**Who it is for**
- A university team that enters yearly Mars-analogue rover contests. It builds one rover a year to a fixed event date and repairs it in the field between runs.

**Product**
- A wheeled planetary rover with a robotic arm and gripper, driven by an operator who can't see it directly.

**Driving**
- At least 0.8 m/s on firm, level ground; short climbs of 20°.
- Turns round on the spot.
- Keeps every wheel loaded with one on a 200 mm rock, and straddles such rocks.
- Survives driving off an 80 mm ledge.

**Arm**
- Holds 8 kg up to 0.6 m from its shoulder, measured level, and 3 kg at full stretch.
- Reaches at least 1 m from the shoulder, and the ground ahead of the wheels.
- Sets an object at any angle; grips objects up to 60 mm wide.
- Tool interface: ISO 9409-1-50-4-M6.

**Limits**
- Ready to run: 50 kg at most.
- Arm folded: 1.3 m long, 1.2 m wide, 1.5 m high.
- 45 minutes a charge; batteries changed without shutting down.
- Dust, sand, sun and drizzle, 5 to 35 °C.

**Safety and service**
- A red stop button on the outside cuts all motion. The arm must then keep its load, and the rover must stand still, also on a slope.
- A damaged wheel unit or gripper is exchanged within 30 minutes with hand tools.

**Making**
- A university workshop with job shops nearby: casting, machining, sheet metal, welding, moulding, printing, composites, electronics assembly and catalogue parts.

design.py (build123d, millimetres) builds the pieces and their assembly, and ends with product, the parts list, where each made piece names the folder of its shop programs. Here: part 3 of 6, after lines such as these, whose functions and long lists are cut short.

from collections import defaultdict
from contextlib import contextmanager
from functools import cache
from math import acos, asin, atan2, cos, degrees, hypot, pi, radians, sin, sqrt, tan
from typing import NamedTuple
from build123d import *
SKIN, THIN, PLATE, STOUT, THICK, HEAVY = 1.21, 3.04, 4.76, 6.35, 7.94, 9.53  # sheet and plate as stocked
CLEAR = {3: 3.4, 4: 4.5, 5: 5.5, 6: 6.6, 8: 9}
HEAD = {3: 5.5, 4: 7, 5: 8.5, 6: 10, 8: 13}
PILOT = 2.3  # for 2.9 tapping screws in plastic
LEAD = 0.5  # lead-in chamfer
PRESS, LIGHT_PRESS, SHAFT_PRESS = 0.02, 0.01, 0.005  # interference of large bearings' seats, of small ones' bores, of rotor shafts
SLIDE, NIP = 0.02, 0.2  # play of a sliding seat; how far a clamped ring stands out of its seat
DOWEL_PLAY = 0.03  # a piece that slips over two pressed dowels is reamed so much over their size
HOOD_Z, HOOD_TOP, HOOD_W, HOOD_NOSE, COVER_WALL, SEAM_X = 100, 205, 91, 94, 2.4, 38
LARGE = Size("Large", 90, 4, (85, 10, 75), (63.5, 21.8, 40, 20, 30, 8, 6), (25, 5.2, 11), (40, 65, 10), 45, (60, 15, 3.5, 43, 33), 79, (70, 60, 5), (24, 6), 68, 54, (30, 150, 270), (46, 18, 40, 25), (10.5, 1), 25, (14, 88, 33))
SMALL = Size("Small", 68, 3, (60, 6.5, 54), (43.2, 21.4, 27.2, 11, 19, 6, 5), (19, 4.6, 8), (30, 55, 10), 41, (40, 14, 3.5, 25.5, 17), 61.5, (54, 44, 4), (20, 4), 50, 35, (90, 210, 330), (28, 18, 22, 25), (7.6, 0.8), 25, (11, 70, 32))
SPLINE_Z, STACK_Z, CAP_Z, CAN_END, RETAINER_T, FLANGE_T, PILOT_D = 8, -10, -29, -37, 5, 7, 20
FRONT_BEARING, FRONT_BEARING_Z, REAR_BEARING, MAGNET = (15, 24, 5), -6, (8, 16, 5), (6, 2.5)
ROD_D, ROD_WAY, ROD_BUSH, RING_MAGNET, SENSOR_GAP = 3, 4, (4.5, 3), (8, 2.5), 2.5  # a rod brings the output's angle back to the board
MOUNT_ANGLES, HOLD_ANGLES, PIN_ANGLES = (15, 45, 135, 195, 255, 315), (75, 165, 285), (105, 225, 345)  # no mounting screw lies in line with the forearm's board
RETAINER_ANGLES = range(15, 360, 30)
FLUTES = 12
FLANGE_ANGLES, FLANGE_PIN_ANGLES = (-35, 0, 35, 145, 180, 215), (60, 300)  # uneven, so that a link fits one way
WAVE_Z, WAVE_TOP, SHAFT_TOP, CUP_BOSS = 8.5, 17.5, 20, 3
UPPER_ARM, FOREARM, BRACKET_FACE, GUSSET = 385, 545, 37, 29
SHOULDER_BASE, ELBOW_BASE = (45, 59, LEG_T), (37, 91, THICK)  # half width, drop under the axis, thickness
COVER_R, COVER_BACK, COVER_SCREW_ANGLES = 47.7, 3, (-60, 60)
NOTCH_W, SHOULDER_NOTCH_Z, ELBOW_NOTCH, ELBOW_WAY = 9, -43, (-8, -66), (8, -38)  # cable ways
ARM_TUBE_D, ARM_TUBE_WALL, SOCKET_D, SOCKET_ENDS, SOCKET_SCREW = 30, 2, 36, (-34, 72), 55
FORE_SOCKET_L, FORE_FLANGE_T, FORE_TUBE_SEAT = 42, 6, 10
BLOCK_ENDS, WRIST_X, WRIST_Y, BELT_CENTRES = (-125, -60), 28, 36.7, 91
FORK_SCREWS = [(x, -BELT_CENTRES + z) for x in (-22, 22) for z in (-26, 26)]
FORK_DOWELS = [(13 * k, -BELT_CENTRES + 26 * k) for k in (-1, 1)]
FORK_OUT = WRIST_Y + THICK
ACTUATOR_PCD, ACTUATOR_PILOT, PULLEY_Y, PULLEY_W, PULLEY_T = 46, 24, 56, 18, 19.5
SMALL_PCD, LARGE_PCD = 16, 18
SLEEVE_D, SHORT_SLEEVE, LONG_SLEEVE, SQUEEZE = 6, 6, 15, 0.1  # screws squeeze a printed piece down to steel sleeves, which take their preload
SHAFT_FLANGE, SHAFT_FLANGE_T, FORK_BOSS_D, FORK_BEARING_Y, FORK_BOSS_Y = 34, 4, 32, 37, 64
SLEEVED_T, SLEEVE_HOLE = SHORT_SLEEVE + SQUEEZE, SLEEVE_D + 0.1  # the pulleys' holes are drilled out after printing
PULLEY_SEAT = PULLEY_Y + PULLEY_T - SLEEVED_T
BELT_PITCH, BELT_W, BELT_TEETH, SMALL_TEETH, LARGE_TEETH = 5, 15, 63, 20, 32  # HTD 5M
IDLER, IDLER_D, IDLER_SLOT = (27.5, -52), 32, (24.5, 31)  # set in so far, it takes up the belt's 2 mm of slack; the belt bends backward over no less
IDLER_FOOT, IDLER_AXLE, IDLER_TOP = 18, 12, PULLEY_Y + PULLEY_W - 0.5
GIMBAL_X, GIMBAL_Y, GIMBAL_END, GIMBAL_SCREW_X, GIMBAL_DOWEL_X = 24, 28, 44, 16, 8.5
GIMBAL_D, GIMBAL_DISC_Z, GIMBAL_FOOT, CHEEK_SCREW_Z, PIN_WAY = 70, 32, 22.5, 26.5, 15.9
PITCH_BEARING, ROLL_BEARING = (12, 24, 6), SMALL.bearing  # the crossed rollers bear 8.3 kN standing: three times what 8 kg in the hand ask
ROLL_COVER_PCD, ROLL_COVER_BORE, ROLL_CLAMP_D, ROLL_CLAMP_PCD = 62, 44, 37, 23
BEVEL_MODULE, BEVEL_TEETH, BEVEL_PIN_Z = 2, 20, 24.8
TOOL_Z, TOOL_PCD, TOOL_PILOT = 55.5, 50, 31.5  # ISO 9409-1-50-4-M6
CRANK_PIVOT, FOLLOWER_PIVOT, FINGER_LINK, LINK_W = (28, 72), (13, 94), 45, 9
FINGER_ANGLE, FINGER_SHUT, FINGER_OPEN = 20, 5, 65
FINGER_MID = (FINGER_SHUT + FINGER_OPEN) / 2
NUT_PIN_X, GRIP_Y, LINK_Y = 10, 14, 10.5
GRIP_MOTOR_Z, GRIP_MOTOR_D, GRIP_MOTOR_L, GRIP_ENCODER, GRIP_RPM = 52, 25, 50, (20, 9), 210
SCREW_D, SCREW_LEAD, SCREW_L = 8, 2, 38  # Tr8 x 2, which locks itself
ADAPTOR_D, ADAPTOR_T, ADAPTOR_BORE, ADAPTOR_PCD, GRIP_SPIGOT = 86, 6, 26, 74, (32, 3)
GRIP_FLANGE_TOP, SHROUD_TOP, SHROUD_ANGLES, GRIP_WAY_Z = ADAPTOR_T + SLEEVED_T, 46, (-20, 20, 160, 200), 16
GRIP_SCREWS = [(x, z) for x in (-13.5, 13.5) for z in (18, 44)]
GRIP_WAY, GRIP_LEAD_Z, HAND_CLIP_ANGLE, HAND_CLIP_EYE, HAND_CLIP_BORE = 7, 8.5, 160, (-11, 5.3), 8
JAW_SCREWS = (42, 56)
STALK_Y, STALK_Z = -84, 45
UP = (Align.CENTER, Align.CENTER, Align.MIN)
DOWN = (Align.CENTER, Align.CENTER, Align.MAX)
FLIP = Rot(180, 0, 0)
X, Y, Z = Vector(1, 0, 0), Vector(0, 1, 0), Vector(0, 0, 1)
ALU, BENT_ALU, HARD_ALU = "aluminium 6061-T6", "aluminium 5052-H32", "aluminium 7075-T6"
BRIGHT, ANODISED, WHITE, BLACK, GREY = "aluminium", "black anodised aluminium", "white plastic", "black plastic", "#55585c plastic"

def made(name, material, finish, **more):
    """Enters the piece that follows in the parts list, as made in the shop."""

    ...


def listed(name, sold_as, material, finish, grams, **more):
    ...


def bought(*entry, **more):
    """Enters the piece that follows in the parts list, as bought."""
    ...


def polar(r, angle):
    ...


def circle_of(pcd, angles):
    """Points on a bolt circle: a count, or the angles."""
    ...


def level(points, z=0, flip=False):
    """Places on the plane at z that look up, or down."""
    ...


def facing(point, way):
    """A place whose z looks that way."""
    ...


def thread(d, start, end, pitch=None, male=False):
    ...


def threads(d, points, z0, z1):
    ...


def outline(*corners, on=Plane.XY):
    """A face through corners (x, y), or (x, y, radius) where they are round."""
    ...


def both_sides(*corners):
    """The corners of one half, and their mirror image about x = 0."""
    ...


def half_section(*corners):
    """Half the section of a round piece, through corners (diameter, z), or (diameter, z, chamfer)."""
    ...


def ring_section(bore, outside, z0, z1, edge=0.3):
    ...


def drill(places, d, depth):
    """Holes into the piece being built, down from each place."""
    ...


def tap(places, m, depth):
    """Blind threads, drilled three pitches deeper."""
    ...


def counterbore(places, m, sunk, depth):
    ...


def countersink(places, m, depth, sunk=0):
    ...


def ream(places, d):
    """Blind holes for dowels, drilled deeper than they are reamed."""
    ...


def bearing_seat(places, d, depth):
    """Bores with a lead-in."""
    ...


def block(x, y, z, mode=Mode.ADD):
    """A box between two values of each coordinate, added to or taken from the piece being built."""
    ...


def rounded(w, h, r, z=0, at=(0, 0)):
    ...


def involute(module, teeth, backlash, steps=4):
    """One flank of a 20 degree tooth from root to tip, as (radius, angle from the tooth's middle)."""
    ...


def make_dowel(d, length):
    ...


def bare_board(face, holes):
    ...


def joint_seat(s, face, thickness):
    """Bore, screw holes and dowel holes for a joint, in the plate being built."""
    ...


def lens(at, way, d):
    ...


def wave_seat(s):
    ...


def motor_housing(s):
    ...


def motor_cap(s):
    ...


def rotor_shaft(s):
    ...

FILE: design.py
def gear_housing(s):
    top, (flute, flute_pcd, flute_depth) = SPLINE_Z + s.spline[1], s.flutes
    end = s.end_z - NIP  # the retainer bears on the bearing's outer ring alone
    rim = SPLINE_Z - 2 + NIP  # and the motor housing on the circular spline alone
    with BuildPart() as housing:
        revolve(half_section((s.spline[0], rim, LEAD), (s.od, rim), (s.od, end, LEAD), (s.bearing[1], end, LEAD), (s.bearing[1], s.bearing_z), (s.bearing[1] - 5, s.bearing_z), (s.bearing[1] - 5, s.bearing_z - 3),
                             (s.cup[0] + 2.5, s.bearing_z - 3), (s.cup[0] + 2.5, top), (s.spline[0], top)), Axis.Z)
        drill(level(circle_of(flute_pcd, FLUTES), end), flute, flute_depth)
        tap(level(circle_of(s.spline[2], [*MOUNT_ANGLES, *HOLD_ANGLES]), top, True), s.screw, 10)
        tap(level(circle_of(s.retainer_pcd, RETAINER_ANGLES), end), s.screw, 8.5)
    return housing.part


def retainer(s):
    seal = s.seal[1]
    with BuildPart() as ring:
        revolve(half_section((seal, 0.6), (s.bearing[1] - 6, 0.6), (s.bearing[1] - 6, 0), (s.od, 0, LEAD), (s.od, RETAINER_T, LEAD), (seal, RETAINER_T, LEAD)), Axis.Z)
        counterbore(level(circle_of(s.retainer_pcd, RETAINER_ANGLES), RETAINER_T), s.screw, s.head_sunk, RETAINER_T)
    return ring.part


def flange_dowels(s):
    return circle_of(s.flange[1], FLANGE_PIN_ANGLES)


def output_hub(s):
    bore, (flange, pcd, screw), start = s.bearing[0], s.flange, s.bearing_z + NIP
    spigot, tip = s.cup[3] - SLIDE, s.cup_z - CUP_BOSS + 0.5  # turned with the bearing's seat; centres spacer and flexspline within 0.01
    with BuildPart() as hub:
        revolve(half_section((0, tip), (spigot, tip, 0.3), (spigot, start), (bore, start, LEAD), (bore, s.end_z), (bore + 5, s.end_z, LEAD), (bore + 5, s.length - FLANGE_T), (flange, s.length - FLANGE_T, LEAD), (flange, s.length, LEAD), (PILOT_D - 0.05, s.length), (PILOT_D - 0.05, s.length + 3, LEAD), (0, s.length + 3)), Axis.Z)
        drill(level([(0, 0)], tip, True), s.hollow, start + 17 - tip)
        tap(level(circle_of(s.cup[4], s.cup[5]), start, True), s.cup[6], 9.5)
        drill(level(circle_of(pcd, FLANGE_ANGLES), s.length), screw, FLANGE_T)
        drill(level(flange_dowels(s), s.length), s.dowels[1], FLANGE_T)
        drill(level([(0, 0)], s.length + 3), ROD_D + SLIDE, s.length + 3 - start)
    return hub.part


def cup_spacer(s):
    with BuildPart() as spacer:
        revolve(half_section((s.cup[3], s.cup_z), (s.cup[2], s.cup_z, LEAD), (s.cup[2], s.cup_z + 1), (s.bearing[0] + 5, s.bearing_z - 1), (s.bearing[0] + 5, s.bearing_z), (s.cup[3], s.bearing_z)), Axis.Z)
        drill(level(circle_of(s.cup[4], s.cup[5]), s.bearing_z), CLEAR[s.cup[6]], s.bearing_z - s.cup_z)
    return spacer.part


def joint_board(s):
    with BuildSketch() as face:
        Circle(s.board_d / 2)
    return bare_board(face.sketch, circle_of(s.board_pcd, s.board_angles))


@made("Large motor housing", ALU, BRIGHT)
def make_large_motor_housing():
    return motor_housing(LARGE)


@made("Small motor housing", ALU, BRIGHT)
def make_small_motor_housing():
    return motor_housing(SMALL)


@made("Large motor cap", ALU, BRIGHT)
def make_large_motor_cap():
    return motor_cap(LARGE)


@made("Small motor cap", ALU, BRIGHT)
def make_small_motor_cap():
    return motor_cap(SMALL)


@made("Large rotor shaft", HARD_ALU, BRIGHT)
def make_large_rotor_shaft():
    return rotor_shaft(LARGE)


@made("Small rotor shaft", HARD_ALU, BRIGHT)
def make_small_rotor_shaft():
    return rotor_shaft(SMALL)


@made("Large gear housing", ALU, BRIGHT)
def make_large_gear_housing():
    return gear_housing(LARGE)


@made("Small gear housing", ALU, BRIGHT)
def make_small_gear_housing():
    return gear_housing(SMALL)


@made("Large retainer", ALU, BRIGHT)
def make_large_retainer():
    return retainer(LARGE)


@made("Small retainer", ALU, BRIGHT)
def make_small_retainer():
    return retainer(SMALL)


@made("Large output hub", HARD_ALU, BRIGHT)
def make_large_output_hub():
    return output_hub(LARGE)


@made("Small output hub", HARD_ALU, BRIGHT)
def make_small_output_hub():
    return output_hub(SMALL)


@made("Large cup spacer", HARD_ALU, BRIGHT)
def make_large_cup_spacer():
    return cup_spacer(LARGE)


@made("Small cup spacer", HARD_ALU, BRIGHT)
def make_small_cup_spacer():
    return cup_spacer(SMALL)


@made("Large joint board", "FR4", "green")
def make_large_joint_board():
    return joint_board(LARGE)


@made("Small joint board", "FR4", "green")
def make_small_joint_board():
    return joint_board(SMALL)


@cache
def make_stator(s):
    outside, stack, winding, inside, _ = s.stator
    low = STACK_Z - stack
    with BuildPart() as stator:
        revolve(half_section((inside, low), (inside + 1.5, low), (inside + 1.5, low - winding, 1), (outside - 3.5, low - winding, 1), (outside - 3.5, low), (outside, low), (outside, STACK_Z, 0.2), (outside - 3.5, STACK_Z),
                             (outside - 3.5, STACK_Z + winding, 1), (inside + 1.5, STACK_Z + winding, 1), (inside + 1.5, STACK_Z), (inside, STACK_Z)), Axis.Z)
    return stator.part


@cache
def make_rotor(s):
    with BuildPart() as rotor:
        revolve(ring_section(s.stator[4], s.stator[3] - 1, 0, s.stator[1]), Axis.Z)
    return rotor.part


@cache
def make_circular_spline(s):
    with BuildPart() as ring:
        revolve(ring_section(s.cup[0] + 0.05, s.spline[0], SPLINE_Z, SPLINE_Z + s.spline[1]), Axis.Z)
        drill(level(circle_of(s.spline[2], [*MOUNT_ANGLES, *HOLD_ANGLES]), SPLINE_Z + s.spline[1]), CLEAR[s.screw], s.spline[1])
        drill(level(circle_of(s.spline[2], PIN_ANGLES), SPLINE_Z + s.spline[1]), s.screw, s.spline[1])
    return ring.part


@cache
def make_flexspline(s):
    outside, inside, floor = s.cup[0] - 0.05, s.cup[0] - 1.5, s.cup_z - CUP_BOSS
    with BuildPart() as cup:
        revolve(half_section((inside, WAVE_Z), (outside, WAVE_Z), (outside, floor + 0.7, 1), (s.cup[2], floor + 0.7), (s.cup[2], s.cup_z), (s.cup[3], s.cup_z), (s.cup[3], floor), (inside, floor, 0.6)), Axis.Z)
        drill(level(circle_of(s.cup[4], s.cup[5]), s.cup_z), CLEAR[s.cup[6]], CUP_BOSS)
    return cup.part


@cache
def make_wave_generator(s):
    hub, _, bore = s.wave
    outside = s.cup[0] - 1.6
    with BuildPart() as plug:
        revolve(half_section((bore, wave_seat(s)), (hub, wave_seat(s)), (hub, WAVE_Z + 2), (outside - 14, WAVE_Z + 2), (outside - 14, WAVE_Z), (outside, WAVE_Z, 0.3), (outside, WAVE_TOP, 0.3), (bore, WAVE_TOP)), Axis.Z)
        block((bore / 2 - 0.97, hub / 3), (-hub / 5, hub / 5), (WAVE_Z + 0.5, WAVE_TOP))  # the bore's flat
    return plug.part


def disc_ends(s):
    return CAN_END - 2 - s.brake[1] / 3, CAN_END - 2


@cache
def make_brake(s):
    (outside, length, pcd, _), (low, high) = s.brake, disc_ends(s)
    with BuildPart() as brake:
        revolve(half_section((10, CAN_END - length), (outside, CAN_END - length, 0.2), (outside, CAN_END), (10, CAN_END), (10, high), (pcd - 5.4, high), (pcd - 5.4, low), (10, low)), Axis.Z)
        drill(level(circle_of(pcd, s.brake_angles), CAN_END), CLEAR[3], length)
    return brake.part


@cache
def make_brake_disc(s):
    low, high = disc_ends(s)
    with BuildPart() as disc:
        revolve(ring_section(REAR_BEARING[0], s.brake[2] - 6, low + 0.1, high - 0.1), Axis.Z)
        block((REAR_BEARING[0] / 2 - 0.97, 5), (-3, 3), (low + 0.1, high - 0.1))  # the bore's flat
    return disc.part


def make_sensor_rod(s):
    return make_dowel(ROD_D, s.rod_ends[1] - s.rod_ends[0])


@made("Cable guide", "ASA", WHITE)
def make_cable_guide():
    with BuildPart() as ring:
        revolve(ring_section(LARGE.od + 0.3, 100, 0, 12, 0.8), Axis.Z)
    return ring.part


# ================================================================ shoulder and elbow: the joint's axis is y, the base lies below
BRACKET_BACK = BRACKET_FACE - THICK
ON_BRACKET = Plane((0, BRACKET_FACE, 0), X, Y).location


def arch(r, base, y):
    """Round over the axis, tapering to the base's half width."""
    half, drop = base
    lean = degrees(atan2(drop, half) - acos(r / hypot(half, drop))) if half < r else 0
    x, z = polar(r, -lean)
    with BuildSketch(Plane.XZ.offset(-y)) as face:
        with BuildLine():
            ThreePointArc((x, z), (0, r), (-x, z))
            Polyline((-x, z), (-half, -drop), (half, -drop), (x, z))
        make_face()
    return face.sketch


def cover_screws(r):
    return [facing((x, BRACKET_FACE - THICK / 2, z), (x, 0, z)) for z, x in circle_of(2 * r, COVER_SCREW_ANGLES)]


def bracket_upright(base):
    with BuildPart() as plate:
        extrude(arch(LARGE.od / 2, base[:2], BRACKET_FACE), THICK, dir=(0, -1, 0))
        joint_seat(LARGE, ON_BRACKET, THICK)
        tap(cover_screws(LARGE.od / 2), 3, 6)
    return plate.part


def bracket_plan(half, z=0):
    with BuildSketch(Plane.XY.offset(z)) as face:
        Circle(half)
        Rectangle(2 * half, 2 * half, align=(Align.CENTER, Align.MIN))
        with Locations((0, BRACKET_FACE)):
            Rectangle(2 * half, 2 * half, align=(Align.CENTER, Align.MIN), mode=Mode.SUBTRACT)
    return face.sketch


@made("Shoulder upright", ALU, BRIGHT)
def make_shoulder_upright():
    return bracket_upright(SHOULDER_BASE)


@made("Elbow upright", ALU, BRIGHT)
def make_elbow_upright():
    return bracket_upright(ELBOW_BASE)


@made("Shoulder base", ALU, BRIGHT)
def make_shoulder_base():
    half, _, thickness = SHOULDER_BASE
    with BuildPart() as base:
        extrude(bracket_plan(half), thickness)
        drill(level([(0, 0)], thickness), PILOT_D, thickness)
        counterbore(level(circle_of(LARGE.flange[1], FLANGE_ANGLES), thickness), 5, 7, thickness)
        drill(level(flange_dowels(LARGE), thickness), LARGE.dowels[1] + DOWEL_PLAY, thickness)
        drill(level([(-13, -37)], thickness), 8, thickness)  # drain
    return base.part


ROLL_CLOCKING = 165  # of the forearm joint, so that its screws clear the upright, and its plugs the elbow's motor


@made("Elbow base", ALU, BRIGHT)
def make_elbow_base():
    with BuildPart() as base:
        extrude(bracket_plan(ELBOW_BASE[0]), THICK)
        joint_seat(SMALL, Rot(0, 180, 0) * Rot(0, 0, ROLL_CLOCKING), THICK)
    return base.part


@made("Bracket gusset", ALU, BRIGHT)
def make_bracket_gusset():
    with BuildPart() as gusset:
        extrude(outline((0, 0), (-GUSSET, 0), (-GUSSET, 2), (-2, GUSSET), (0, GUSSET)), THIN)
    return gusset.part


def cover_skin(r, foot, drop):
    """An arch that ends in half a dome, on a tapering skirt."""
    with BuildPart() as skin:
        extrude(arch(r, (foot, drop), -COVER_BACK), BRACKET_FACE + COVER_BACK, dir=(0, 1, 0))
        with BuildSketch(Plane.XZ.offset(COVER_BACK)):
            add(Plane.XZ.offset(COVER_BACK).to_local_coords(arch(r, (foot, drop), -COVER_BACK)))
            split(bisect_by=Plane.YZ)
        revolve(axis=Axis((0, -COVER_BACK, 0), (0, 0, -1)), revolution_arc=180)
    return skin.part


def joint_cover(base, notches, holes=()):
    half, drop, _ = base
    gap, foot = COVER_R - COVER_WALL - LARGE.od / 2, half + COVER_R - LARGE.od / 2
    with BuildPart() as cover:
        add(cover_skin(COVER_R, foot, drop))
        add(cover_skin(LARGE.od / 2 + gap, half + gap, drop), mode=Mode.SUBTRACT)
        extrude(outline((BRACKET_FACE, GUSSET + 10 - drop), (BRACKET_FACE, -drop), (BRACKET_BACK - GUSSET - 2, -drop), on=Plane.YZ), 2 * COVER_R, both=True, mode=Mode.SUBTRACT)
        for at in cover_screws(COVER_R - 1):
            with Locations(at):
                Cylinder(3.5, COVER_R - 1 - LARGE.od / 2, align=DOWN)
        drill(cover_screws(COVER_R), CLEAR[3], 4)
        for (x, y, z), out in notches:  # open to the skirt's edge
            with BuildSketch(Plane((x, y, z - drop / 2), -Z, out)):
                SlotCenterToCenter(drop, NOTCH_W)
            extrude(amount=-20, mode=Mode.SUBTRACT)
        for at in holes:
            drill([at], 14, 20)
    return cover.part


@made("Shoulder cover", "PA12", WHITE)
def make_shoulder_cover():
    return joint_cover(SHOULDER_BASE, [((side * (COVER_R + 1), -COVER_BACK, SHOULDER_NOTCH_Z), side * X) for side in (-1, 1)])


@made("Elbow cover", "PA12", WHITE)
def make_elbow_cover():
    return joint_cover(ELBOW_BASE, [((ELBOW_NOTCH[0], -COVER_BACK - COVER_R, ELBOW_NOTCH[1]), -Y)], [facing((COVER_R + 1, *ELBOW_WAY), X)])


@bought("Compass", "satellite receiver and compass in its case, 5 V 0.3 W", "ABS", "#35353a plastic", 25)
def make_compass():
    with BuildPart() as case:
        extrude(rounded(45, 35, 3), 16)
        chamfer(case.edges().group_by(Axis.Z)[-1], 1)
    return case.part


# ================================================================ arm tubes
UPPER_TUBE_L = UPPER_ARM + 60
FORE_START = sum(ELBOW_BASE[1:]) + SMALL.length
FORE_TUBE_L = FOREARM + BLOCK_ENDS[0] - FORE_START - 2 * FORE_TUBE_SEAT


@made("Arm disc", ALU, BRIGHT)
def make_arm_disc():
    with BuildPart() as disc:
        Cylinder(LARGE.flange[0] / 2, STOUT, align=UP)
        drill(level([(0, 0)], STOUT), PILOT_D, STOUT)
        drill(level(circle_of(LARGE.flange[1], FLANGE_ANGLES), STOUT), CLEAR[5], STOUT)
        drill(level(flange_dowels(LARGE), STOUT), LARGE.dowels[1] + DOWEL_PLAY, STOUT)
    return disc.part


@made("Arm sleeve", ALU, BRIGHT)
def make_arm_sleeve():
    start, end = SOCKET_ENDS
    with BuildPart() as sleeve:
        revolve(ring_section(ARM_TUBE_D + 0.2, SOCKET_D, start, end, LEAD), Axis.Z)
        drill([facing((0, SOCKET_D / 2, SOCKET_SCREW), (0, 1, 0))], 4, 5)  # tapped in line with the tube
    return sleeve.part


@made("Upper arm tube", HARD_ALU, BRIGHT)
def make_upper_arm_tube():
    with BuildPart() as tube:
        Cylinder(ARM_TUBE_D / 2, UPPER_TUBE_L)
        Hole(ARM_TUBE_D / 2 - ARM_TUBE_WALL)
        drill([facing((0, ARM_TUBE_D / 2, end * (UPPER_ARM / 2 - SOCKET_SCREW)), (0, 1, 0)) for end in (-1, 1)], 4, 4)
    return tube.part


@bought("Tube insert", "ribbed cable bush for tube 30 x 2, bore 16", "HDPE", BLACK, 3)
def make_tube_insert():
    with BuildPart() as insert:
        revolve(half_section((16, -8, 1), (ARM_TUBE_D - 2 * ARM_TUBE_WALL + 0.04, -8, 1), (ARM_TUBE_D - 2 * ARM_TUBE_WALL + 0.04, 0), (ARM_TUBE_D - 0.2, 0), (ARM_TUBE_D - 0.2, 4, LEAD), (16, 4, 2)), Axis.Z)
    return insert.part


@made("Forearm socket", ALU, BRIGHT)
def make_forearm_socket():
    flange, pcd, screw = SMALL.flange
    with BuildPart() as socket:
        revolve(half_section((PILOT_D, 0, LEAD), (flange, 0, LEAD), (flange, FORE_FLANGE_T, LEAD), (SOCKET_D - 1, FORE_FLANGE_T), (SOCKET_D - 1, FORE_SOCKET_L, 1), (ARM_TUBE_D + 0.2, FORE_SOCKET_L, LEAD), (ARM_TUBE_D + 0.2, FORE_TUBE_SEAT), (PILOT_D, FORE_TUBE_SEAT)), Axis.Z)
        drill(level(circle_of(pcd, FLANGE_ANGLES), FORE_FLANGE_T), CLEAR[screw], FORE_FLANGE_T)
        drill(level(flange_dowels(SMALL), FORE_FLANGE_T), SMALL.dowels[1] + DOWEL_PLAY, FORE_FLANGE_T)
    return socket.part


@made("Forearm tube", HARD_ALU, BRIGHT)
def make_forearm_tube():
    with BuildPart() as tube:
        Cylinder(ARM_TUBE_D / 2, FORE_TUBE_L, align=UP)
        Hole(ARM_TUBE_D / 2 - ARM_TUBE_WALL)
    return tube.part


# ================================================================ wrist; side pieces are drawn with z outward along the pitch axis and y toward the tool
ACTUATOR = "servo actuator 40 mm with strain wave reducer 11, 100 to 1, 24 V, 7 N m, peak 11, fail-safe brake with a supply of its own, CAN driver and absolute output encoder"
ACTUATOR_SCREWS, ACTUATOR_FLANGE = circle_of(ACTUATOR_PCD, range(45, 360, 90)), FORK_OUT + 4
SMALL_SCREWS, LARGE_SCREWS = circle_of(SMALL_PCD, 4), circle_of(LARGE_PCD, 3)
CHEEK_OUT, ROLL_SEAT = GIMBAL_Y + THICK, GIMBAL_END - ROLL_BEARING[2]
ROLL_COVER_SCREWS, ROLL_CLAMP_SCREWS = circle_of(ROLL_COVER_PCD, 8), circle_of(ROLL_CLAMP_PCD, 6)
CHEEK_DOWELS = [(-GIMBAL_DOWEL_X, CHEEK_SCREW_Z), (GIMBAL_DOWEL_X, CHEEK_SCREW_Z)]
ON_BLOCK = Plane((0, BLOCK_ENDS[0], 0), X, -Y).location
BELT_BACK, BELT_LINE, BELT_TOOTH = 1.17, 0.57, ((0.58, 1.94), (1.07, 1.61), (1.44, 0.97), (1.8, 0))  # HTD 5M: back, pitch line, half a tooth


@made("Wrist block", ALU, BRIGHT)
def make_wrist_block():
    with BuildPart() as housing:
        block((-WRIST_X, WRIST_X), BLOCK_ENDS, (-WRIST_Y, WRIST_Y))
        chamfer(housing.edges().filter_by(Axis.Z), 1)
        drill(level([(0, -BELT_CENTRES)], WRIST_Y), 48, 2 * WRIST_Y)
        tap(level(FORK_SCREWS, WRIST_Y) + level(FORK_SCREWS, -WRIST_Y, True), 4, 10)
        ream([turn * at for turn in (Rot(0, 0, 0), Rot(0, 180, 0)) for at in level(FORK_DOWELS, WRIST_Y)], 4)
        tap([ON_BLOCK * at for at in level(circle_of(SMALL.flange[1], FLANGE_ANGLES))], 4, 7.5)
        ream([ON_BLOCK * Rot(0, 0, 180) * at for at in level(flange_dowels(SMALL))], SMALL.dowels[1])
        drill([facing((WRIST_X, -BELT_CENTRES, 0), X)], 9, 6)  # cable way
    return housing.part


@made("Fork plate", ALU, BRIGHT)
def make_fork_plate():
    with BuildPart() as plate:
        extrude(outline(*both_sides((WRIST_X, BLOCK_ENDS[0], 2), (WRIST_X, -70, 5), (40, -61, 5), (40, -43, 5), (21, -24, 10), (21, 21, 20))), THICK)
        boss = FORK_BOSS_Y - WRIST_Y  # reaches into the pulley, so that the belt pulls over the outer of its two bearings
        Cylinder(FORK_BOSS_D / 2, boss, align=UP)
        drill(level([(0, -BELT_CENTRES)], THICK), 40, THICK)
        drill(level([(0, 0)], boss), 21, boss)
        bearing_seat(level([(0, 0)], boss), PITCH_BEARING[1] - LIGHT_PRESS, PITCH_BEARING[2])
        bearing_seat(level([(0, 0)], 0, True), PITCH_BEARING[1] - LIGHT_PRESS, FORK_BEARING_Y + PITCH_BEARING[2] - WRIST_Y)
        drill(level(FORK_DOWELS, THICK), 4 + DOWEL_PLAY, THICK)
        drill(level(FORK_SCREWS, THICK), CLEAR[4], THICK)
        drill(level([(x, y - BELT_CENTRES) for x, y in ACTUATOR_SCREWS], THICK), 3, THICK)
        with BuildSketch(), Locations(*[(side * sum(IDLER_SLOT) / 2, IDLER[1]) for side in (-1, 1)]):  # the idler is set here, to tension the belt
            SlotCenterToCenter(IDLER_SLOT[1] - IDLER_SLOT[0], 6.35)
        extrude(amount=THICK, mode=Mode.SUBTRACT)
    return plate.part


@bought("Wrist actuator", ACTUATOR, "aluminium", "#2b2b2d paint", 320)
def make_wrist_actuator():
    with BuildPart() as case:
        revolve(half_section((0, 6), (39.95, 6, LEAD), (39.95, FORK_OUT), (52, FORK_OUT), (52, ACTUATOR_FLANGE), (39, ACTUATOR_FLANGE), (39, PULLEY_Y - 2, LEAD), (ACTUATOR_PILOT + 0.2, PULLEY_Y - 2), (ACTUATOR_PILOT + 0.2, PULLEY_Y - 8), (0, PULLEY_Y - 8)), Axis.Z)
        drill(level(ACTUATOR_SCREWS, ACTUATOR_FLANGE), CLEAR[3], 4)
    return case.part


@bought("Wrist actuator output", ACTUATOR, "steel", "steel", 28, threads=threads(4, SMALL_SCREWS, PULLEY_Y, PULLEY_Y - 7))
def make_wrist_actuator_output():
    with BuildPart() as output:
        revolve(half_section((0, PULLEY_Y - 7.9), (ACTUATOR_PILOT, PULLEY_Y - 7.9), (ACTUATOR_PILOT, PULLEY_Y, LEAD), (0, PULLEY_Y)), Axis.Z)
        drill(level(SMALL_SCREWS, PULLEY_Y), 4, 7)
    return output.part


@made("Actuator sleeve", "ASA", WHITE)
def make_actuator_sleeve():
    with BuildPart() as sleeve:
        revolve(half_section((52.3, FORK_OUT + 0.2), (56, FORK_OUT + 0.2), (56, PULLEY_Y - 0.6, 1), (39.4, PULLEY_Y - 0.6), (39.4, PULLEY_Y - 3), (52.3, PULLEY_Y - 3)), Axis.Z)
        drill(level(ACTUATOR_SCREWS, PULLEY_Y), 3.6, 3)  # for the key
    return sleeve.part


def pitch_radius(teeth):
    return teeth * BELT_PITCH / 2 / pi


def belt_tooth(grow):
    """A tooth that points to -y from the belt's land."""
    return outline(*both_sides((BELT_TOOTH[-1][0] + grow, 0.4), *[(x + grow, -y - grow) for x, y in reversed(BELT_TOOTH)]))


def pulley(teeth, inner_flange):
    land = pitch_radius(teeth) - BELT_LINE - 0.03
    with BuildPart() as wheel:
        with BuildSketch():
            Circle(land)
            with Locations(*[Rot(0, 0, k * 360 / teeth) * Pos(0, land) for k in range(teeth)]):
                add(belt_tooth(0.12), mode=Mode.SUBTRACT)
        extrude(amount=BELT_W + 1.6)
        if inner_flange:
            Cylinder(land + 2, 1, align=UP)
        revolve(half_section((0, BELT_W + 1.6), (2 * land, BELT_W + 1.6), (2 * land + 5, PULLEY_W), (2 * land + 5, PULLEY_T, LEAD), (0, PULLEY_T)), Axis.Z)
    return wheel.part


@made("Small pulley", "PA12", WHITE)
def make_small_pulley():
    """Has no inner flange, so that it slides into the belt; a rim centres it on the actuator."""
    with BuildPart() as wheel:
        add(pulley(SMALL_TEETH, False))
        revolve(half_section((ACTUATOR_PILOT + 0.1, 0), (ACTUATOR_PILOT + 0.1, -1.5, 0.3), (ACTUATOR_PILOT + 2.4, -1.5), (ACTUATOR_PILOT + 2.4, 0)), Axis.Z)
        drill(level(SMALL_SCREWS, PULLEY_T), HEAD[4] + 0.5, PULLEY_T - LONG_SLEEVE - SQUEEZE)
        drill(level(SMALL_SCREWS, PULLEY_T), SLEEVE_HOLE, PULLEY_T)
    return wheel.part


@made("Large pulley", "PA12", WHITE)
def make_large_pulley():
    """A cup over the fork's boss, centred on the shaft's flange."""
    with BuildPart() as wheel:
        add(pulley(LARGE_TEETH, True), rotation=(0, 0, 180 / LARGE_TEETH))
        bearing_seat(level([(0, 0)], 0, True), SHAFT_FLANGE + 0.2, PULLEY_SEAT - PULLEY_Y)
        drill(level(LARGE_SCREWS, PULLEY_T), SLEEVE_HOLE, SLEEVED_T)
    return wheel.part


def belt_loop(out=0):
    """The belt's pitch line, or a line so far outside it: clockwise from the large pulley's tip, and under the idler."""
    wheels = [(Vector(0, 0), pitch_radius(LARGE_TEETH) + out), (Vector(IDLER), BELT_LINE - BELT_BACK - IDLER_D / 2 + out), (Vector(0, -BELT_CENTRES), pitch_radius(SMALL_TEETH) + out)]
    tip = spot = Vector(0, wheels[0][1])
    ahead = X
    with BuildLine() as loop:
        for (start, r0), (end, r1) in zip(wheels, wheels[1:] + wheels[:1]):
            angle = degrees(atan2((end - start).Y, (end - start).X) - asin((r0 - r1) / (end - start).length))
            TangentArc(spot, start + polar(r0, angle + 90), tangent=ahead)
            spot, ahead = end + polar(r1, angle + 90), Vector(polar(1, angle))
            Line(start + polar(r0, angle + 90), spot)
        TangentArc(spot, tip, tangent=ahead)
    return loop.edges()

@cache
def belt_teeth():
    """The teeth's places on the pitch line; y looks outward."""
    edges, teeth = belt_loop(), []
    pitch = sum(edge.length for edge in edges) / BELT_TEETH
    run = pitch / 2
    for edge in edges:
        while run < edge.length:
            teeth.append(Plane(edge @ (run / edge.length), edge % (run / edge.length), Z).location)
            run += pitch
        run -= edge.length
    return teeth


@bought("Belt", f"high-torque timing belt HTD 5M with aramid cords, {BELT_TEETH * BELT_PITCH} long, {BELT_W} wide, for 900 N of pull", "rubber", "black rubber", 17)
def make_belt():
    back, land = (Face(Wire(belt_loop(out - BELT_LINE))) for out in (BELT_BACK, 0))
    with BuildPart() as belt:
        with BuildSketch():
            add(back)
            add(land, mode=Mode.SUBTRACT)
            with Locations(*[at * Pos(0, -BELT_LINE) for at in belt_teeth()]):
                add(belt_tooth(0))
        extrude(amount=BELT_W, dir=Z)
    return belt.part


@made("Idler post", ALU, BRIGHT)
def make_idler_post():
    """Its broad foot takes the belt's moment, 7 N m at the peak, under the preload of an M6 screw."""
    shoulder = PULLEY_Y + 0.8
    with BuildPart() as post:
        revolve(half_section((6.2, FORK_OUT), (IDLER_FOOT, FORK_OUT, 0.3), (IDLER_FOOT, shoulder, LEAD), (IDLER_AXLE - 0.08, shoulder), (IDLER_AXLE - 0.08, IDLER_TOP, 0.3), (6.2, IDLER_TOP)), Axis.Z)
    return post.part


@made("Idler", "acetal (POM)", WHITE)
def make_idler():
    with BuildPart() as roller:
        revolve(ring_section(IDLER_AXLE + 0.1, IDLER_D, 0, BELT_W + 1), Axis.Z)
    return roller.part


BEVEL_BORE, BEVEL_FACE = PITCH_BEARING[0], 15


def pin_hole():
    """Through a mitre gear's hub and its shaft."""
    drill([facing((12, 0, BEVEL_PIN_Z), (1, 0, 0))], 4, 24)


@made("Side shaft", HARD_ALU, BRIGHT)
def make_side_shaft():
    under = PULLEY_SEAT - SHAFT_FLANGE_T
    with BuildPart() as shaft:
        revolve(half_section((0, BEVEL_FACE), (BEVEL_BORE, BEVEL_FACE, LEAD), (BEVEL_BORE, FORK_BOSS_Y), (15, FORK_BOSS_Y), (15, under), (SHAFT_FLANGE, under, LEAD), (SHAFT_FLANGE, PULLEY_SEAT, LEAD), (0, PULLEY_SEAT)), Axis.Z)
        pin_hole()
        drill(level(LARGE_SCREWS, PULLEY_SEAT), 4, SHAFT_FLANGE_T)
    return shaft.part


@bought("Mitre gear", f"mitre gear module {BEVEL_MODULE}, {BEVEL_TEETH} teeth, bore 12, steel, teeth hardened, hub reamed for a 4 mm pin", "steel C45", "blackened steel", 62)
def make_mitre_gear():
    """The cones' apex is the origin."""
    r, face = BEVEL_MODULE * BEVEL_TEETH / 2, 0.75
    cone = r * sqrt(2)
    flank = [polar(radius, angle) for radius, angle in involute(BEVEL_MODULE, BEVEL_TEETH * sqrt(2), 0.25, 3)]  # on the back cone, unrolled
    flank = [(flank[0][0] - 0.6, flank[0][1])] + flank[1:]

    def section(scale):
        back = Plane((0, 0, 2 * r * scale), (1, 0, -1), (1, 0, 1))
        return outline(*[(x * scale, -y * scale) for x, y in flank], *[(x * scale, y * scale) for x, y in reversed(flank)], on=back)

    root = (cone - 1.25 * BEVEL_MODULE) / sqrt(2)
    with BuildPart() as tooth:
        loft([section(face), section(1)], ruled=True)
    with BuildPart() as gear:
        revolve(half_section((BEVEL_BORE, BEVEL_FACE + 1.4), (2 * root * face - 2, BEVEL_FACE + 1.4), (2 * root * face, (2 * r - root) * face), (2 * root, 2 * r - root), (2 * root - 1.6, 2 * r - root + 0.8), (22, 2 * r - root + 0.8), (22, GIMBAL_Y - 0.4), (14.5, GIMBAL_Y - 0.4), (14.5, GIMBAL_Y), (BEVEL_BORE, GIMBAL_Y)), Axis.Z)
        with PolarLocations(0, BEVEL_TEETH):
            add(tooth.part)
        pin_hole()
    return gear.part


@made("Gimbal cheek", ALU, BRIGHT)
def make_gimbal_cheek():
    with BuildPart() as cheek:
        extrude(outline(*both_sides((GIMBAL_X, -GIMBAL_X, GIMBAL_X - 1), (GIMBAL_X, GIMBAL_DISC_Z - 0.2))), THICK)
        drill(level([(0, 0)], THICK), 21, THICK)
        bearing_seat(level([(0, 0)], 0, True), PITCH_BEARING[1] - LIGHT_PRESS, PITCH_BEARING[2])
        drill(level(CHEEK_DOWELS, THICK), 3 + DOWEL_PLAY, THICK)
        countersink(level([(-GIMBAL_SCREW_X, CHEEK_SCREW_Z), (GIMBAL_SCREW_X, CHEEK_SCREW_Z)], THICK), 4, THICK)
    return cheek.part


@made("Gimbal nose", ALU, BRIGHT)
def make_gimbal_nose():
    """z is the tool's axis."""
    top = GIMBAL_END - NIP  # the cover bears on the bearing's outer ring alone
    with BuildPart() as nose:
        for side in (-1, 1):  # a foot for each cheek; the gear's pin goes in between them
            block((-GIMBAL_X, GIMBAL_X), (side * PIN_WAY / 2, side * GIMBAL_Y), (GIMBAL_FOOT, GIMBAL_DISC_Z))
        block((-GIMBAL_D, GIMBAL_D), (-GIMBAL_D, GIMBAL_D), (GIMBAL_DISC_Z, top))
        Cylinder(GIMBAL_D / 2, top, align=UP, mode=Mode.INTERSECT)
        drill(level([(0, 0)], top), ROLL_CLAMP_D + 3, top)
        drill(level([(0, 0)], top), ROLL_BEARING[1] - 7, top - ROLL_SEAT + 0.5)
        bearing_seat(level([(0, 0)], top), ROLL_BEARING[1], ROLL_BEARING[2] - NIP)
        tap([facing((x, side * GIMBAL_Y, CHEEK_SCREW_Z), (0, side, 0)) for x in (-GIMBAL_SCREW_X, GIMBAL_SCREW_X) for side in (-1, 1)], 4, 9.5)
        ream([facing((x, side * GIMBAL_Y, z), (0, side, 0)) for x, z in CHEEK_DOWELS for side in (-1, 1)], 3)
        tap(level(ROLL_COVER_SCREWS, top), 3, 7)
    return nose.part


@made("Gimbal cover", ALU, BRIGHT)
def make_gimbal_cover():
    with BuildPart() as cover:
        Cylinder(GIMBAL_D / 2, THIN, align=UP)
        drill(level([(0, 0)], THIN), ROLL_COVER_BORE, THIN)
        countersink(level(ROLL_COVER_SCREWS, THIN), 3, THIN)
    return cover.part


@made("Roll spacer", HARD_ALU, BRIGHT)
def make_roll_spacer():
    """Six screws draw it against the roll bearing's inner ring; it also takes the mitre gear's thrust."""
    with BuildPart() as spacer:
        revolve(ring_section(BEVEL_BORE + 0.1, ROLL_CLAMP_D, GIMBAL_Y, ROLL_SEAT), Axis.Z)
        countersink(level(ROLL_CLAMP_SCREWS, GIMBAL_Y, True), 3, ROLL_SEAT - GIMBAL_Y)
    return spacer.part


TOOL_SCREWS, TOOL_T = circle_of(TOOL_PCD, range(45, 360, 90)), 8


@made("Tool flange", HARD_ALU, BRIGHT)
def make_tool_flange():  # ISO 9409-1-50-4-M6
    seat, shield = ROLL_SEAT + NIP, ROLL_COVER_BORE - 1
    with BuildPart() as shaft:
        revolve(half_section((0, BEVEL_FACE + 1.6), (BEVEL_BORE - 0.02, BEVEL_FACE + 1.6, LEAD), (BEVEL_BORE - 0.02, seat), (ROLL_BEARING[0], seat, LEAD), (ROLL_BEARING[0], GIMBAL_END), (ROLL_CLAMP_D, GIMBAL_END), (ROLL_CLAMP_D, GIMBAL_END + 0.5),
                             (shield, GIMBAL_END + 0.5), (shield, TOOL_Z - TOOL_T), (63, TOOL_Z - TOOL_T, LEAD), (63, TOOL_Z, LEAD), (TOOL_PILOT, TOOL_Z, LEAD), (TOOL_PILOT, TOOL_Z - 5), (0, TOOL_Z - 5)), Axis.Z)
        pin_hole()
        drill(level(TOOL_SCREWS, TOOL_Z), 6, TOOL_T)
        drill(level([(TOOL_PCD / 2, 0)], TOOL_Z), 6, TOOL_T)  # dowel
        tap(level(ROLL_CLAMP_SCREWS, seat, True), 3, 7)
    return shaft.part


# ================================================================ gripper; plates are drawn in its x and z
GRIP_MOTOR = f"gear motor {GRIP_MOTOR_D} mm with lead screw Tr{SCREW_D} x {SCREW_LEAD} on a thrust bearing, 24 V 15 W, {GRIP_RPM} rpm, 0.65 N m, 740 N, peak 900, encoder"
GRIP_MOTOR_SCREWS, GRIP_TOP = [(0, -9), (0, 9)], GRIP_MOTOR_Z + 3
ADAPTOR_SCREWS, SHROUD_R = circle_of(ADAPTOR_PCD, range(45, 360, 90)), ADAPTOR_D / 2 + 0.2 + COVER_WALL
NUT_ARM = CRANK_PIVOT[0] - NUT_PIN_X
FINGER_PINS = [(0, 0), (FOLLOWER_PIVOT[0] - CRANK_PIVOT[0], FOLLOWER_PIVOT[1] - CRANK_PIVOT[1])]
JAW_FACE = -CRANK_PIVOT[0] - FINGER_LINK * sin(radians(FINGER_SHUT))
STALK_SCREWS, JAW_BACK, JAW_ENDS, JAW_W, JAW_PAD = [(-8, 31), (8, 31)], -15, (32, 78), 44, 3


def shroud_screws(r):
    return [facing((*polar(r, a), (ADAPTOR_T + GRIP_FLANGE_TOP) / 2), (*polar(1, a), 0)) for a in SHROUD_ANGLES]


@made("Tool adaptor", ALU, BRIGHT)
def make_tool_adaptor():  # fits ISO 9409-1-50-4-M6, and takes the gripper on screws that a driver reaches past it
    seat, floor = GRIP_SPIGOT[0], ADAPTOR_T - GRIP_SPIGOT[1] - 0.3
    with BuildPart() as plate:
        revolve(half_section((ADAPTOR_BORE, -4), (TOOL_PILOT - 0.05, -4, LEAD), (TOOL_PILOT - 0.05, 0), (ADAPTOR_D, 0, LEAD), (ADAPTOR_D, ADAPTOR_T, LEAD), (seat, ADAPTOR_T, LEAD), (seat, floor), (ADAPTOR_BORE, floor)), Axis.Z)
        countersink(level(TOOL_SCREWS, ADAPTOR_T), 6, ADAPTOR_T)
        drill(level([(TOOL_PCD / 2, 0)], ADAPTOR_T), 6, ADAPTOR_T)  # dowel
        drill(level(ADAPTOR_SCREWS, ADAPTOR_T), 4, ADAPTOR_T)
    return plate.part


@made("Gripper body", "PA12", WHITE)
def make_gripper_body():
    pilot, spigot = GRIP_SPIGOT[0] - 0.3, ADAPTOR_T - GRIP_SPIGOT[1]
    with BuildPart() as body:
        revolve(half_section((0, spigot), (pilot, spigot, LEAD), (pilot, ADAPTOR_T), (ADAPTOR_D, ADAPTOR_T, LEAD), (ADAPTOR_D, GRIP_FLANGE_TOP), (0, GRIP_FLANGE_TOP)), Axis.Z)
        block((-21, 21), (-GRIP_Y, GRIP_Y), (GRIP_FLANGE_TOP, GRIP_TOP))
        drill(level([(0, 0)], GRIP_MOTOR_Z), GRIP_MOTOR_D + 0.4, GRIP_MOTOR_Z)
        drill(level([(0, 0)], GRIP_TOP), 10.3, 3)
        drill(level([(TOOL_PCD / 2, 0)], GRIP_FLANGE_TOP), 6.2, SLEEVED_T)  # dowel
        countersink(level(GRIP_MOTOR_SCREWS, GRIP_TOP), 3, 3)
        drill(level(ADAPTOR_SCREWS, GRIP_FLANGE_TOP), SLEEVE_D + 0.2, SLEEVED_T)
        drill(shroud_screws(ADAPTOR_D / 2), PILOT, 9)
        drill([facing((x, side * GRIP_Y, z), (0, side, 0)) for x, z in STALK_SCREWS for side in (-1, 1)], 4, 1.5)  # room for screw tips
        drill([facing((x, side * GRIP_Y, z), (0, side, 0)) for x, z in GRIP_SCREWS for side in (-1, 1)], PILOT, 7.5)
        block((-30, 0), (-GRIP_WAY / 2, GRIP_WAY / 2), (0, GRIP_WAY_Z + GRIP_WAY / 2), Mode.SUBTRACT)  # open to the rear: the lead slides in with the motor
    return body.part


@made("Gripper shroud", "ASA", WHITE)
def make_gripper_shroud():
    with BuildPart() as shroud:
        revolve(ring_section(2 * (SHROUD_R - COVER_WALL), 2 * SHROUD_R, ADAPTOR_T - 1, SHROUD_TOP, LEAD), Axis.Z)
        block((-22, 22), (0, ADAPTOR_D), (CAMERA_Z - 8, SHROUD_TOP), Mode.SUBTRACT)  # for the camera
        block((-5.3, 5.3), (-ADAPTOR_D, 0), (24, SHROUD_TOP), Mode.SUBTRACT)  # for the stalks' bracket
        drill(shroud_screws(SHROUD_R), 3.2, COVER_WALL + 0.1)
        drill([facing((-SHROUD_R, 0, GRIP_WAY_Z), -X)], GRIP_WAY, 4)  # cable way
    return shroud.part


@bought("Hand clip", f"P-clip {HAND_CLIP_BORE} x 8, black nylon, for M3", "pa6", BLACK, 1)
def make_hand_clip():
    """Under one of the shroud's screws; takes the pull of the wrist's loop off the plugs. The cables run along x."""
    y, z = HAND_CLIP_EYE
    with BuildPart() as clip:
        block((-4, 4), (y, 4.5), (0, SKIN))
        with Locations((0, y, z)):
            Cylinder(z, 8, rotation=(0, 90, 0))
            Cylinder(HAND_CLIP_BORE / 2, 8, rotation=(0, 90, 0), mode=Mode.SUBTRACT)
        drill(level([(0, 0)], SKIN), 3.2, SKIN)
    return clip.part


@bought("Gripper motor", GRIP_MOTOR, "steel", "steel", 120, threads=threads(3, GRIP_MOTOR_SCREWS, 0, -6))
def make_gripper_motor():
    cap, can = GRIP_ENCODER[0], GRIP_ENCODER[1] - GRIP_MOTOR_L  # the lead leaves the side of the encoder's cap
    with BuildPart() as motor:
        revolve(half_section((0, -GRIP_MOTOR_L), (cap, -GRIP_MOTOR_L, LEAD), (cap, can), (GRIP_MOTOR_D, can, LEAD), (GRIP_MOTOR_D, 0), (10, 0), (10, 2), (SCREW_D + 0.2, 2), (SCREW_D + 0.2, -4), (0, -4)), Axis.Z)
        drill(level(GRIP_MOTOR_SCREWS), 3, 6)
    return motor.part


@bought("Lead screw", GRIP_MOTOR, "stainless steel", "steel", 14, threads=[thread(SCREW_D, (0, 0, 2), (0, 0, SCREW_L), SCREW_LEAD, True)])
def make_lead_screw():
    with BuildPart() as screw:
        revolve(half_section((0, -3.9), (SCREW_D, -3.9), (SCREW_D, SCREW_L, LEAD), (0, SCREW_L)), Axis.Z)
    return screw.part


@made("Lead nut", "brass C360", "brass")
def make_lead_nut():
    with BuildPart() as nut:
        Box(2 * NUT_PIN_X + 7, 2 * LINK_Y - 0.6, 8)
        Hole(SCREW_D / 2)
        drill([facing((side * NUT_PIN_X, LINK_Y, 0), (0, 1, 0)) for side in (-1, 1)], 3, 2 * LINK_Y)
    return nut.part


@made("Gripper plate", ALU, BRIGHT)
def make_gripper_plate():
    with BuildPart() as plate:
        extrude(outline(*both_sides((21, GRIP_FLANGE_TOP + 0.5), (21, 52, 10), (CRANK_PIVOT[0] + 7, 64, 6), (CRANK_PIVOT[0] + 7, 77, 6), (FOLLOWER_PIVOT[0] + 4, FOLLOWER_PIVOT[1] + 8, 6))), THIN)
        drill(level([(side * x, z) for x, z in (CRANK_PIVOT, FOLLOWER_PIVOT) for side in (-1, 1)], THIN), 4, THIN)
        drill(level(GRIP_SCREWS, THIN), 3.2, THIN)
        drill(level(STALK_SCREWS, THIN), 3, THIN)
        extrude(rounded(14, 26, 5, at=(0, CRANK_PIVOT[1])), THIN, mode=Mode.SUBTRACT)
    return plate.part


def finger_link():
    """Sketch of a link that stands along y on its pivot."""
    with BuildSketch() as face:
        with Locations((0, FINGER_LINK / 2)):
            SlotCenterToCenter(FINGER_LINK, LINK_W, rotation=90)
    return face.sketch


@made("Follower", HARD_ALU, BRIGHT)
def make_follower():
    with BuildPart() as link:
        extrude(finger_link(), THIN)
        drill(level([(0, 0)], THIN), 4.1, THIN)
        drill(level([(0, FINGER_LINK)], THIN), 4, THIN)
    return link.part


@made("Crank", HARD_ALU, BRIGHT)
def make_crank():
    with BuildPart() as link:
        with BuildSketch():
            add(finger_link())
            with Locations(Rot(0, 0, FINGER_MID)):
                with Locations((-11, 0)):
                    SlotCenterToCenter(22, LINK_W)
                with Locations((-19.5, 0)):
                    SlotCenterToCenter(4, 3.2, mode=Mode.SUBTRACT)
        extrude(amount=THIN)
        drill(level([(0, 0)], THIN), 4.1, THIN)
        drill(level([(0, FINGER_LINK)], THIN), 4, THIN)
    return link.part


@made("Link spacer", "acetal (POM)", WHITE)
def make_link_spacer():
    with BuildPart() as spacer:
        revolve(half_section((4.1, 0.1 - LINK_Y), (8, 0.1 - LINK_Y, 0.3), (8, LINK_Y - 0.1, 0.3), (4.1, LINK_Y - 0.1)), Axis.Z)
    return spacer.part


@made("Finger", "PA12", WHITE)
def make_finger():
    (x, y), w = FINGER_PINS[1], LINK_Y - 0.25
    with BuildPart() as finger:
        extrude(outline((-6, -5, 4), (6, -5, 4), (6, 14, 10), (JAW_BACK + 5, 66, 2), (JAW_BACK, 66), (JAW_BACK, y + 8), (x - 6, y + 5, 3), (x - 6, y - 3, 4)), w, both=True)
        drill(level(FINGER_PINS, w), 4.3, 2 * w)
        counterbore([facing((10, y, 0), (1, 0, 0)) for y in JAW_SCREWS], 3, 6 - JAW_BACK, 10 - JAW_BACK)
    return finger.part


@made("Jaw pad", "rubber", "black rubber")
def make_jaw_pad():
    with BuildPart() as pad:
        extrude(rounded(JAW_W, JAW_ENDS[1] - JAW_ENDS[0], 3), JAW_PAD)
    return pad.part


@made("Jaw", "PETG", "#1d1d1f plastic")
def make_jaw():
    (root, tip), face = JAW_ENDS, JAW_FACE + JAW_PAD
    with BuildPart() as jaw:
        extrude(outline((JAW_BACK, root), (JAW_BACK, tip - 6), (face + 3, tip), (face, tip), (face, root)), JAW_W / 2, both=True)
        drill([facing((JAW_BACK, y, 0), (1, 0, 0)) for y in JAW_SCREWS], PILOT, 10)
    return jaw.part


STALK_THREAD, STALK_SOCKET, FOOT_STUD, END_STUD = 10, 8.2, 22, 9


def stalk_mouths():
    """Where the two hoses leave their bracket: outward, and upward."""
    return [Location(Plane((-46, STALK_Y, STALK_Z), (0, 0, 1), (-1, 0, 0))) * Rot(0, 0, -65), Pos(-4, STALK_Y, STALK_Z + 13) * Rot(0, 0, -98)]


@made("Stalk bracket", "ASA", WHITE)
def make_stalk_bracket():
    face = -GRIP_Y - THIN
    with BuildPart() as bracket:
        block((-13, 13), (face - 5, face), (25, 39))
        block((-4.8, 4.8), (STALK_Y, face), (25, 39))
        extrude(rounded(66, 24, 4, 25, (-13, STALK_Y)), STALK_Z + 13 - 25)
        block((14, 20), (STALK_Y - 8, STALK_Y + 8), (25, STALK_Z + 44))  # guard
        drill(stalk_mouths(), STALK_SOCKET, FOOT_STUD + 1.5)
        drill([facing((x, face - 5, z), (0, -1, 0)) for x, z in STALK_SCREWS], CLEAR[3], 5)
        drill([facing((x, STALK_Y - 12, z), (0, -1, 0)) for x, z in STALK_SCREWS], 4, 24)  # for the key
    return bracket.part


LINK_PITCH, HOSE_PLUG = 15, 8
LONG_STALK, SHORT_STALK = (0, 0, -14, -16, -8, 0, 0, 20, 32, 32, 28), (20, 25, 15, 0)  # how far each link is bent


def stalk_places(bends):
    """The links of a jointed hose from its mouth on, and where it ends."""
    links = [Pos(0, 0, 12)]
    for bend in bends:
        links.append(links[-1] * Rot(0, bend, 0) * Pos(0, 0, LINK_PITCH))
    return links


@cache
def make_stalk(bends):
    links = stalk_places(bends)
    with BuildPart() as hose:
        for at, bend in zip(links, bends):
            with Locations(at * Rot(0, bend, 0)):
                Cone(10, 6, LINK_PITCH, align=UP)
            with Locations(at * Rot(0, bend, 0) * Pos(0, 0, 2)):
                Sphere(10.4)
        Cylinder(12, 12, align=UP, mode=Mode.SUBTRACT)
        drill([links[0] * FLIP, links[-1]], HOSE_PLUG, 4)
    return hose.part


for hose, bends in (("Long stalk", LONG_STALK), ("Short stalk", SHORT_STALK)):
    listed(hose, f"jointed hose 1/2 inch, {len(bends)} links", "acetal (POM)", "#27308c plastic", 3 * len(bends))


for fitting, kind, pitch, stud in (("Hose foot", "self-cutting stud 10", -1.5, FOOT_STUD), ("Hose end", "stud M10", 1.5, END_STUD)):
    listed(fitting, f"fitting for jointed hose 1/2 inch, {kind}", "acetal (POM)", "#ee6a2c plastic", 3, threads=[thread(STALK_THREAD, (0, 0, 0), (0, 0, -stud), pitch, True)])


@cache
def make_hose_fitting(stud):
    with BuildPart() as fitting:
        revolve(half_section((0, -stud), (STALK_THREAD, -stud, 1), (STALK_THREAD, 0), (19, 0), (19, 6), (16, 6), (18, 12), (HOSE_PLUG, 12), (HOSE_PLUG, 16, LEAD), (0, 16)), Axis.Z)
    return fitting.part


@bought("Stalk camera", "board camera 22 mm in a case for jointed hose, 5 V 1 W", "ABS", WHITE, 14, threads=[thread(STALK_THREAD, (0, 0, 0), (0, 0, 10), 1.5)])
def make_stalk_camera():
    with BuildPart() as camera:
        Cylinder(10, 11, align=UP)
        extrude(rounded(26, 26, 3, 11), 20)
        lens((0, 0, 31), (0, 0, 1), 15)
        drill(level([(0, 0)], 0, True), STALK_THREAD, 10)
    return camera.part


@bought("Depth camera", "depth camera 42 x 42 x 23, 5 V 2 W", "aluminium", "#e4e5e2 paint", 60, threads=[thread(3, (x, 0, 0), (x, 0, 6)) for x in (-15, 15)])
def make_depth_camera():
    with BuildPart() as camera:
        extrude(rounded(42, 24, 5), 42)
        with Locations(Plane((0, 0, 42))), GridLocations(18, 0, 2, 1):
            Cylinder(5, 1.5, align=DOWN, mode=Mode.SUBTRACT)
        with Locations(Plane((0, 12, 21), (1, 0, 0), (0, 1, 0))), HexLocations(3.6, 4, 4):
            Cylinder(2.6, 1.5, align=DOWN, mode=Mode.SUBTRACT)
        drill(level([(-15, 0), (15, 0)], 0, True), 3, 6)
    return camera.part


CAMERA_Y, CAMERA_Z = 46, 26


@made("Camera shelf", "ASA", WHITE)
def make_camera_shelf():
    face = GRIP_Y + THIN
    with BuildPart() as shelf:
        block((-13, 13), (face, face + 5), (CAMERA_Z - 4, 37))
        block((-20, 20), (face + 4, CAMERA_Y + 8), (CAMERA_Z - 4, CAMERA_Z))
        drill([facing((x, face + 5, z), (0, 1, 0)) for x, z in STALK_SCREWS], CLEAR[3], 5)
        drill(level([(-15, CAMERA_Y), (15, CAMERA_Y)], CAMERA_Z), CLEAR[3], 4)
    return shelf.part


# ================================================================ putting it together
places, bodies, joins, joints, stops, loops, couples, drives, cables = defaultdict(list), defaultdict(list, chassis=[]), [], [], [], [], [], [], []
benches = [[]]  # the order of assembly, and of the groups that are being built aside


def numbers(vector):
    return [round(v, 4) + 0 for v in vector]


def point(at, *xyz):
    return numbers((at * Pos(*xyz)).position if xyz else at.position)


def heading(at, way=Z):
    return numbers((at * Pos(way)).position - at.position)


def copy(piece, at, body):
    places[piece].append(at)
    bodies[body].append(f"{piece}-{len(places[piece])}")
    return bodies[body][-1]


def step(names, way, travel, **more):
    benches[-1].append({"put": names, "from": way, "travel": travel, **more} if benches[-1] else {"put": names})


def put(piece, spots, body, way=Z, travel=200):
    """Puts copies in their places. Each comes from `way`, in its own axes."""
    if not isinstance(spots, list):
        return put(piece, [spots], body, way, travel)[0]
    names, batches = [copy(piece, at, body) for at in spots], defaultdict(list)
    for name, at in zip(names, spots):
        batches[tuple(heading(at, way))].append(name)
    for direction, batch in batches.items():
        step(batch, list(direction), travel)
    return names


def put_unit(at, way, *parts, travel=200):
    """The parts of one bought unit, as (piece, body) or (piece, body, turn), in one step."""
    names = [copy(piece, at * Rot(0, 0, sum(turn)), body) for piece, body, *turn in parts]
    step(names, heading(at, way), travel)
    return names


def wind(piece, at, body):
    name = copy(piece, at, body)
    benches[-1].append({"put": [name], "in_place": "wound"})
    return name


@contextmanager
def aside(name, at, way, travel=300):
    """What is put meanwhile is built on the bench, and then goes in as one."""
    benches.append([])
    yield
    steps = benches.pop()
    benches[-1].append({"group": name, "steps": steps})
    step(["@" + name], heading(at, way), travel)


def join(kind, piece, *others):
    joins.extend([piece, other, kind] for other in others)


STANDARDS = {"Screw": "ISO4762", "Button screw": "ISO7380", "Countersunk screw": "ISO10642", "Set screw": "ISO4026", "Lock nut": "ISO10511", "Thin nut": "ISO4035", "Tapping screw": "TAPPING", "Dowel": "ISO2338", "Washer": "ISO7089"}
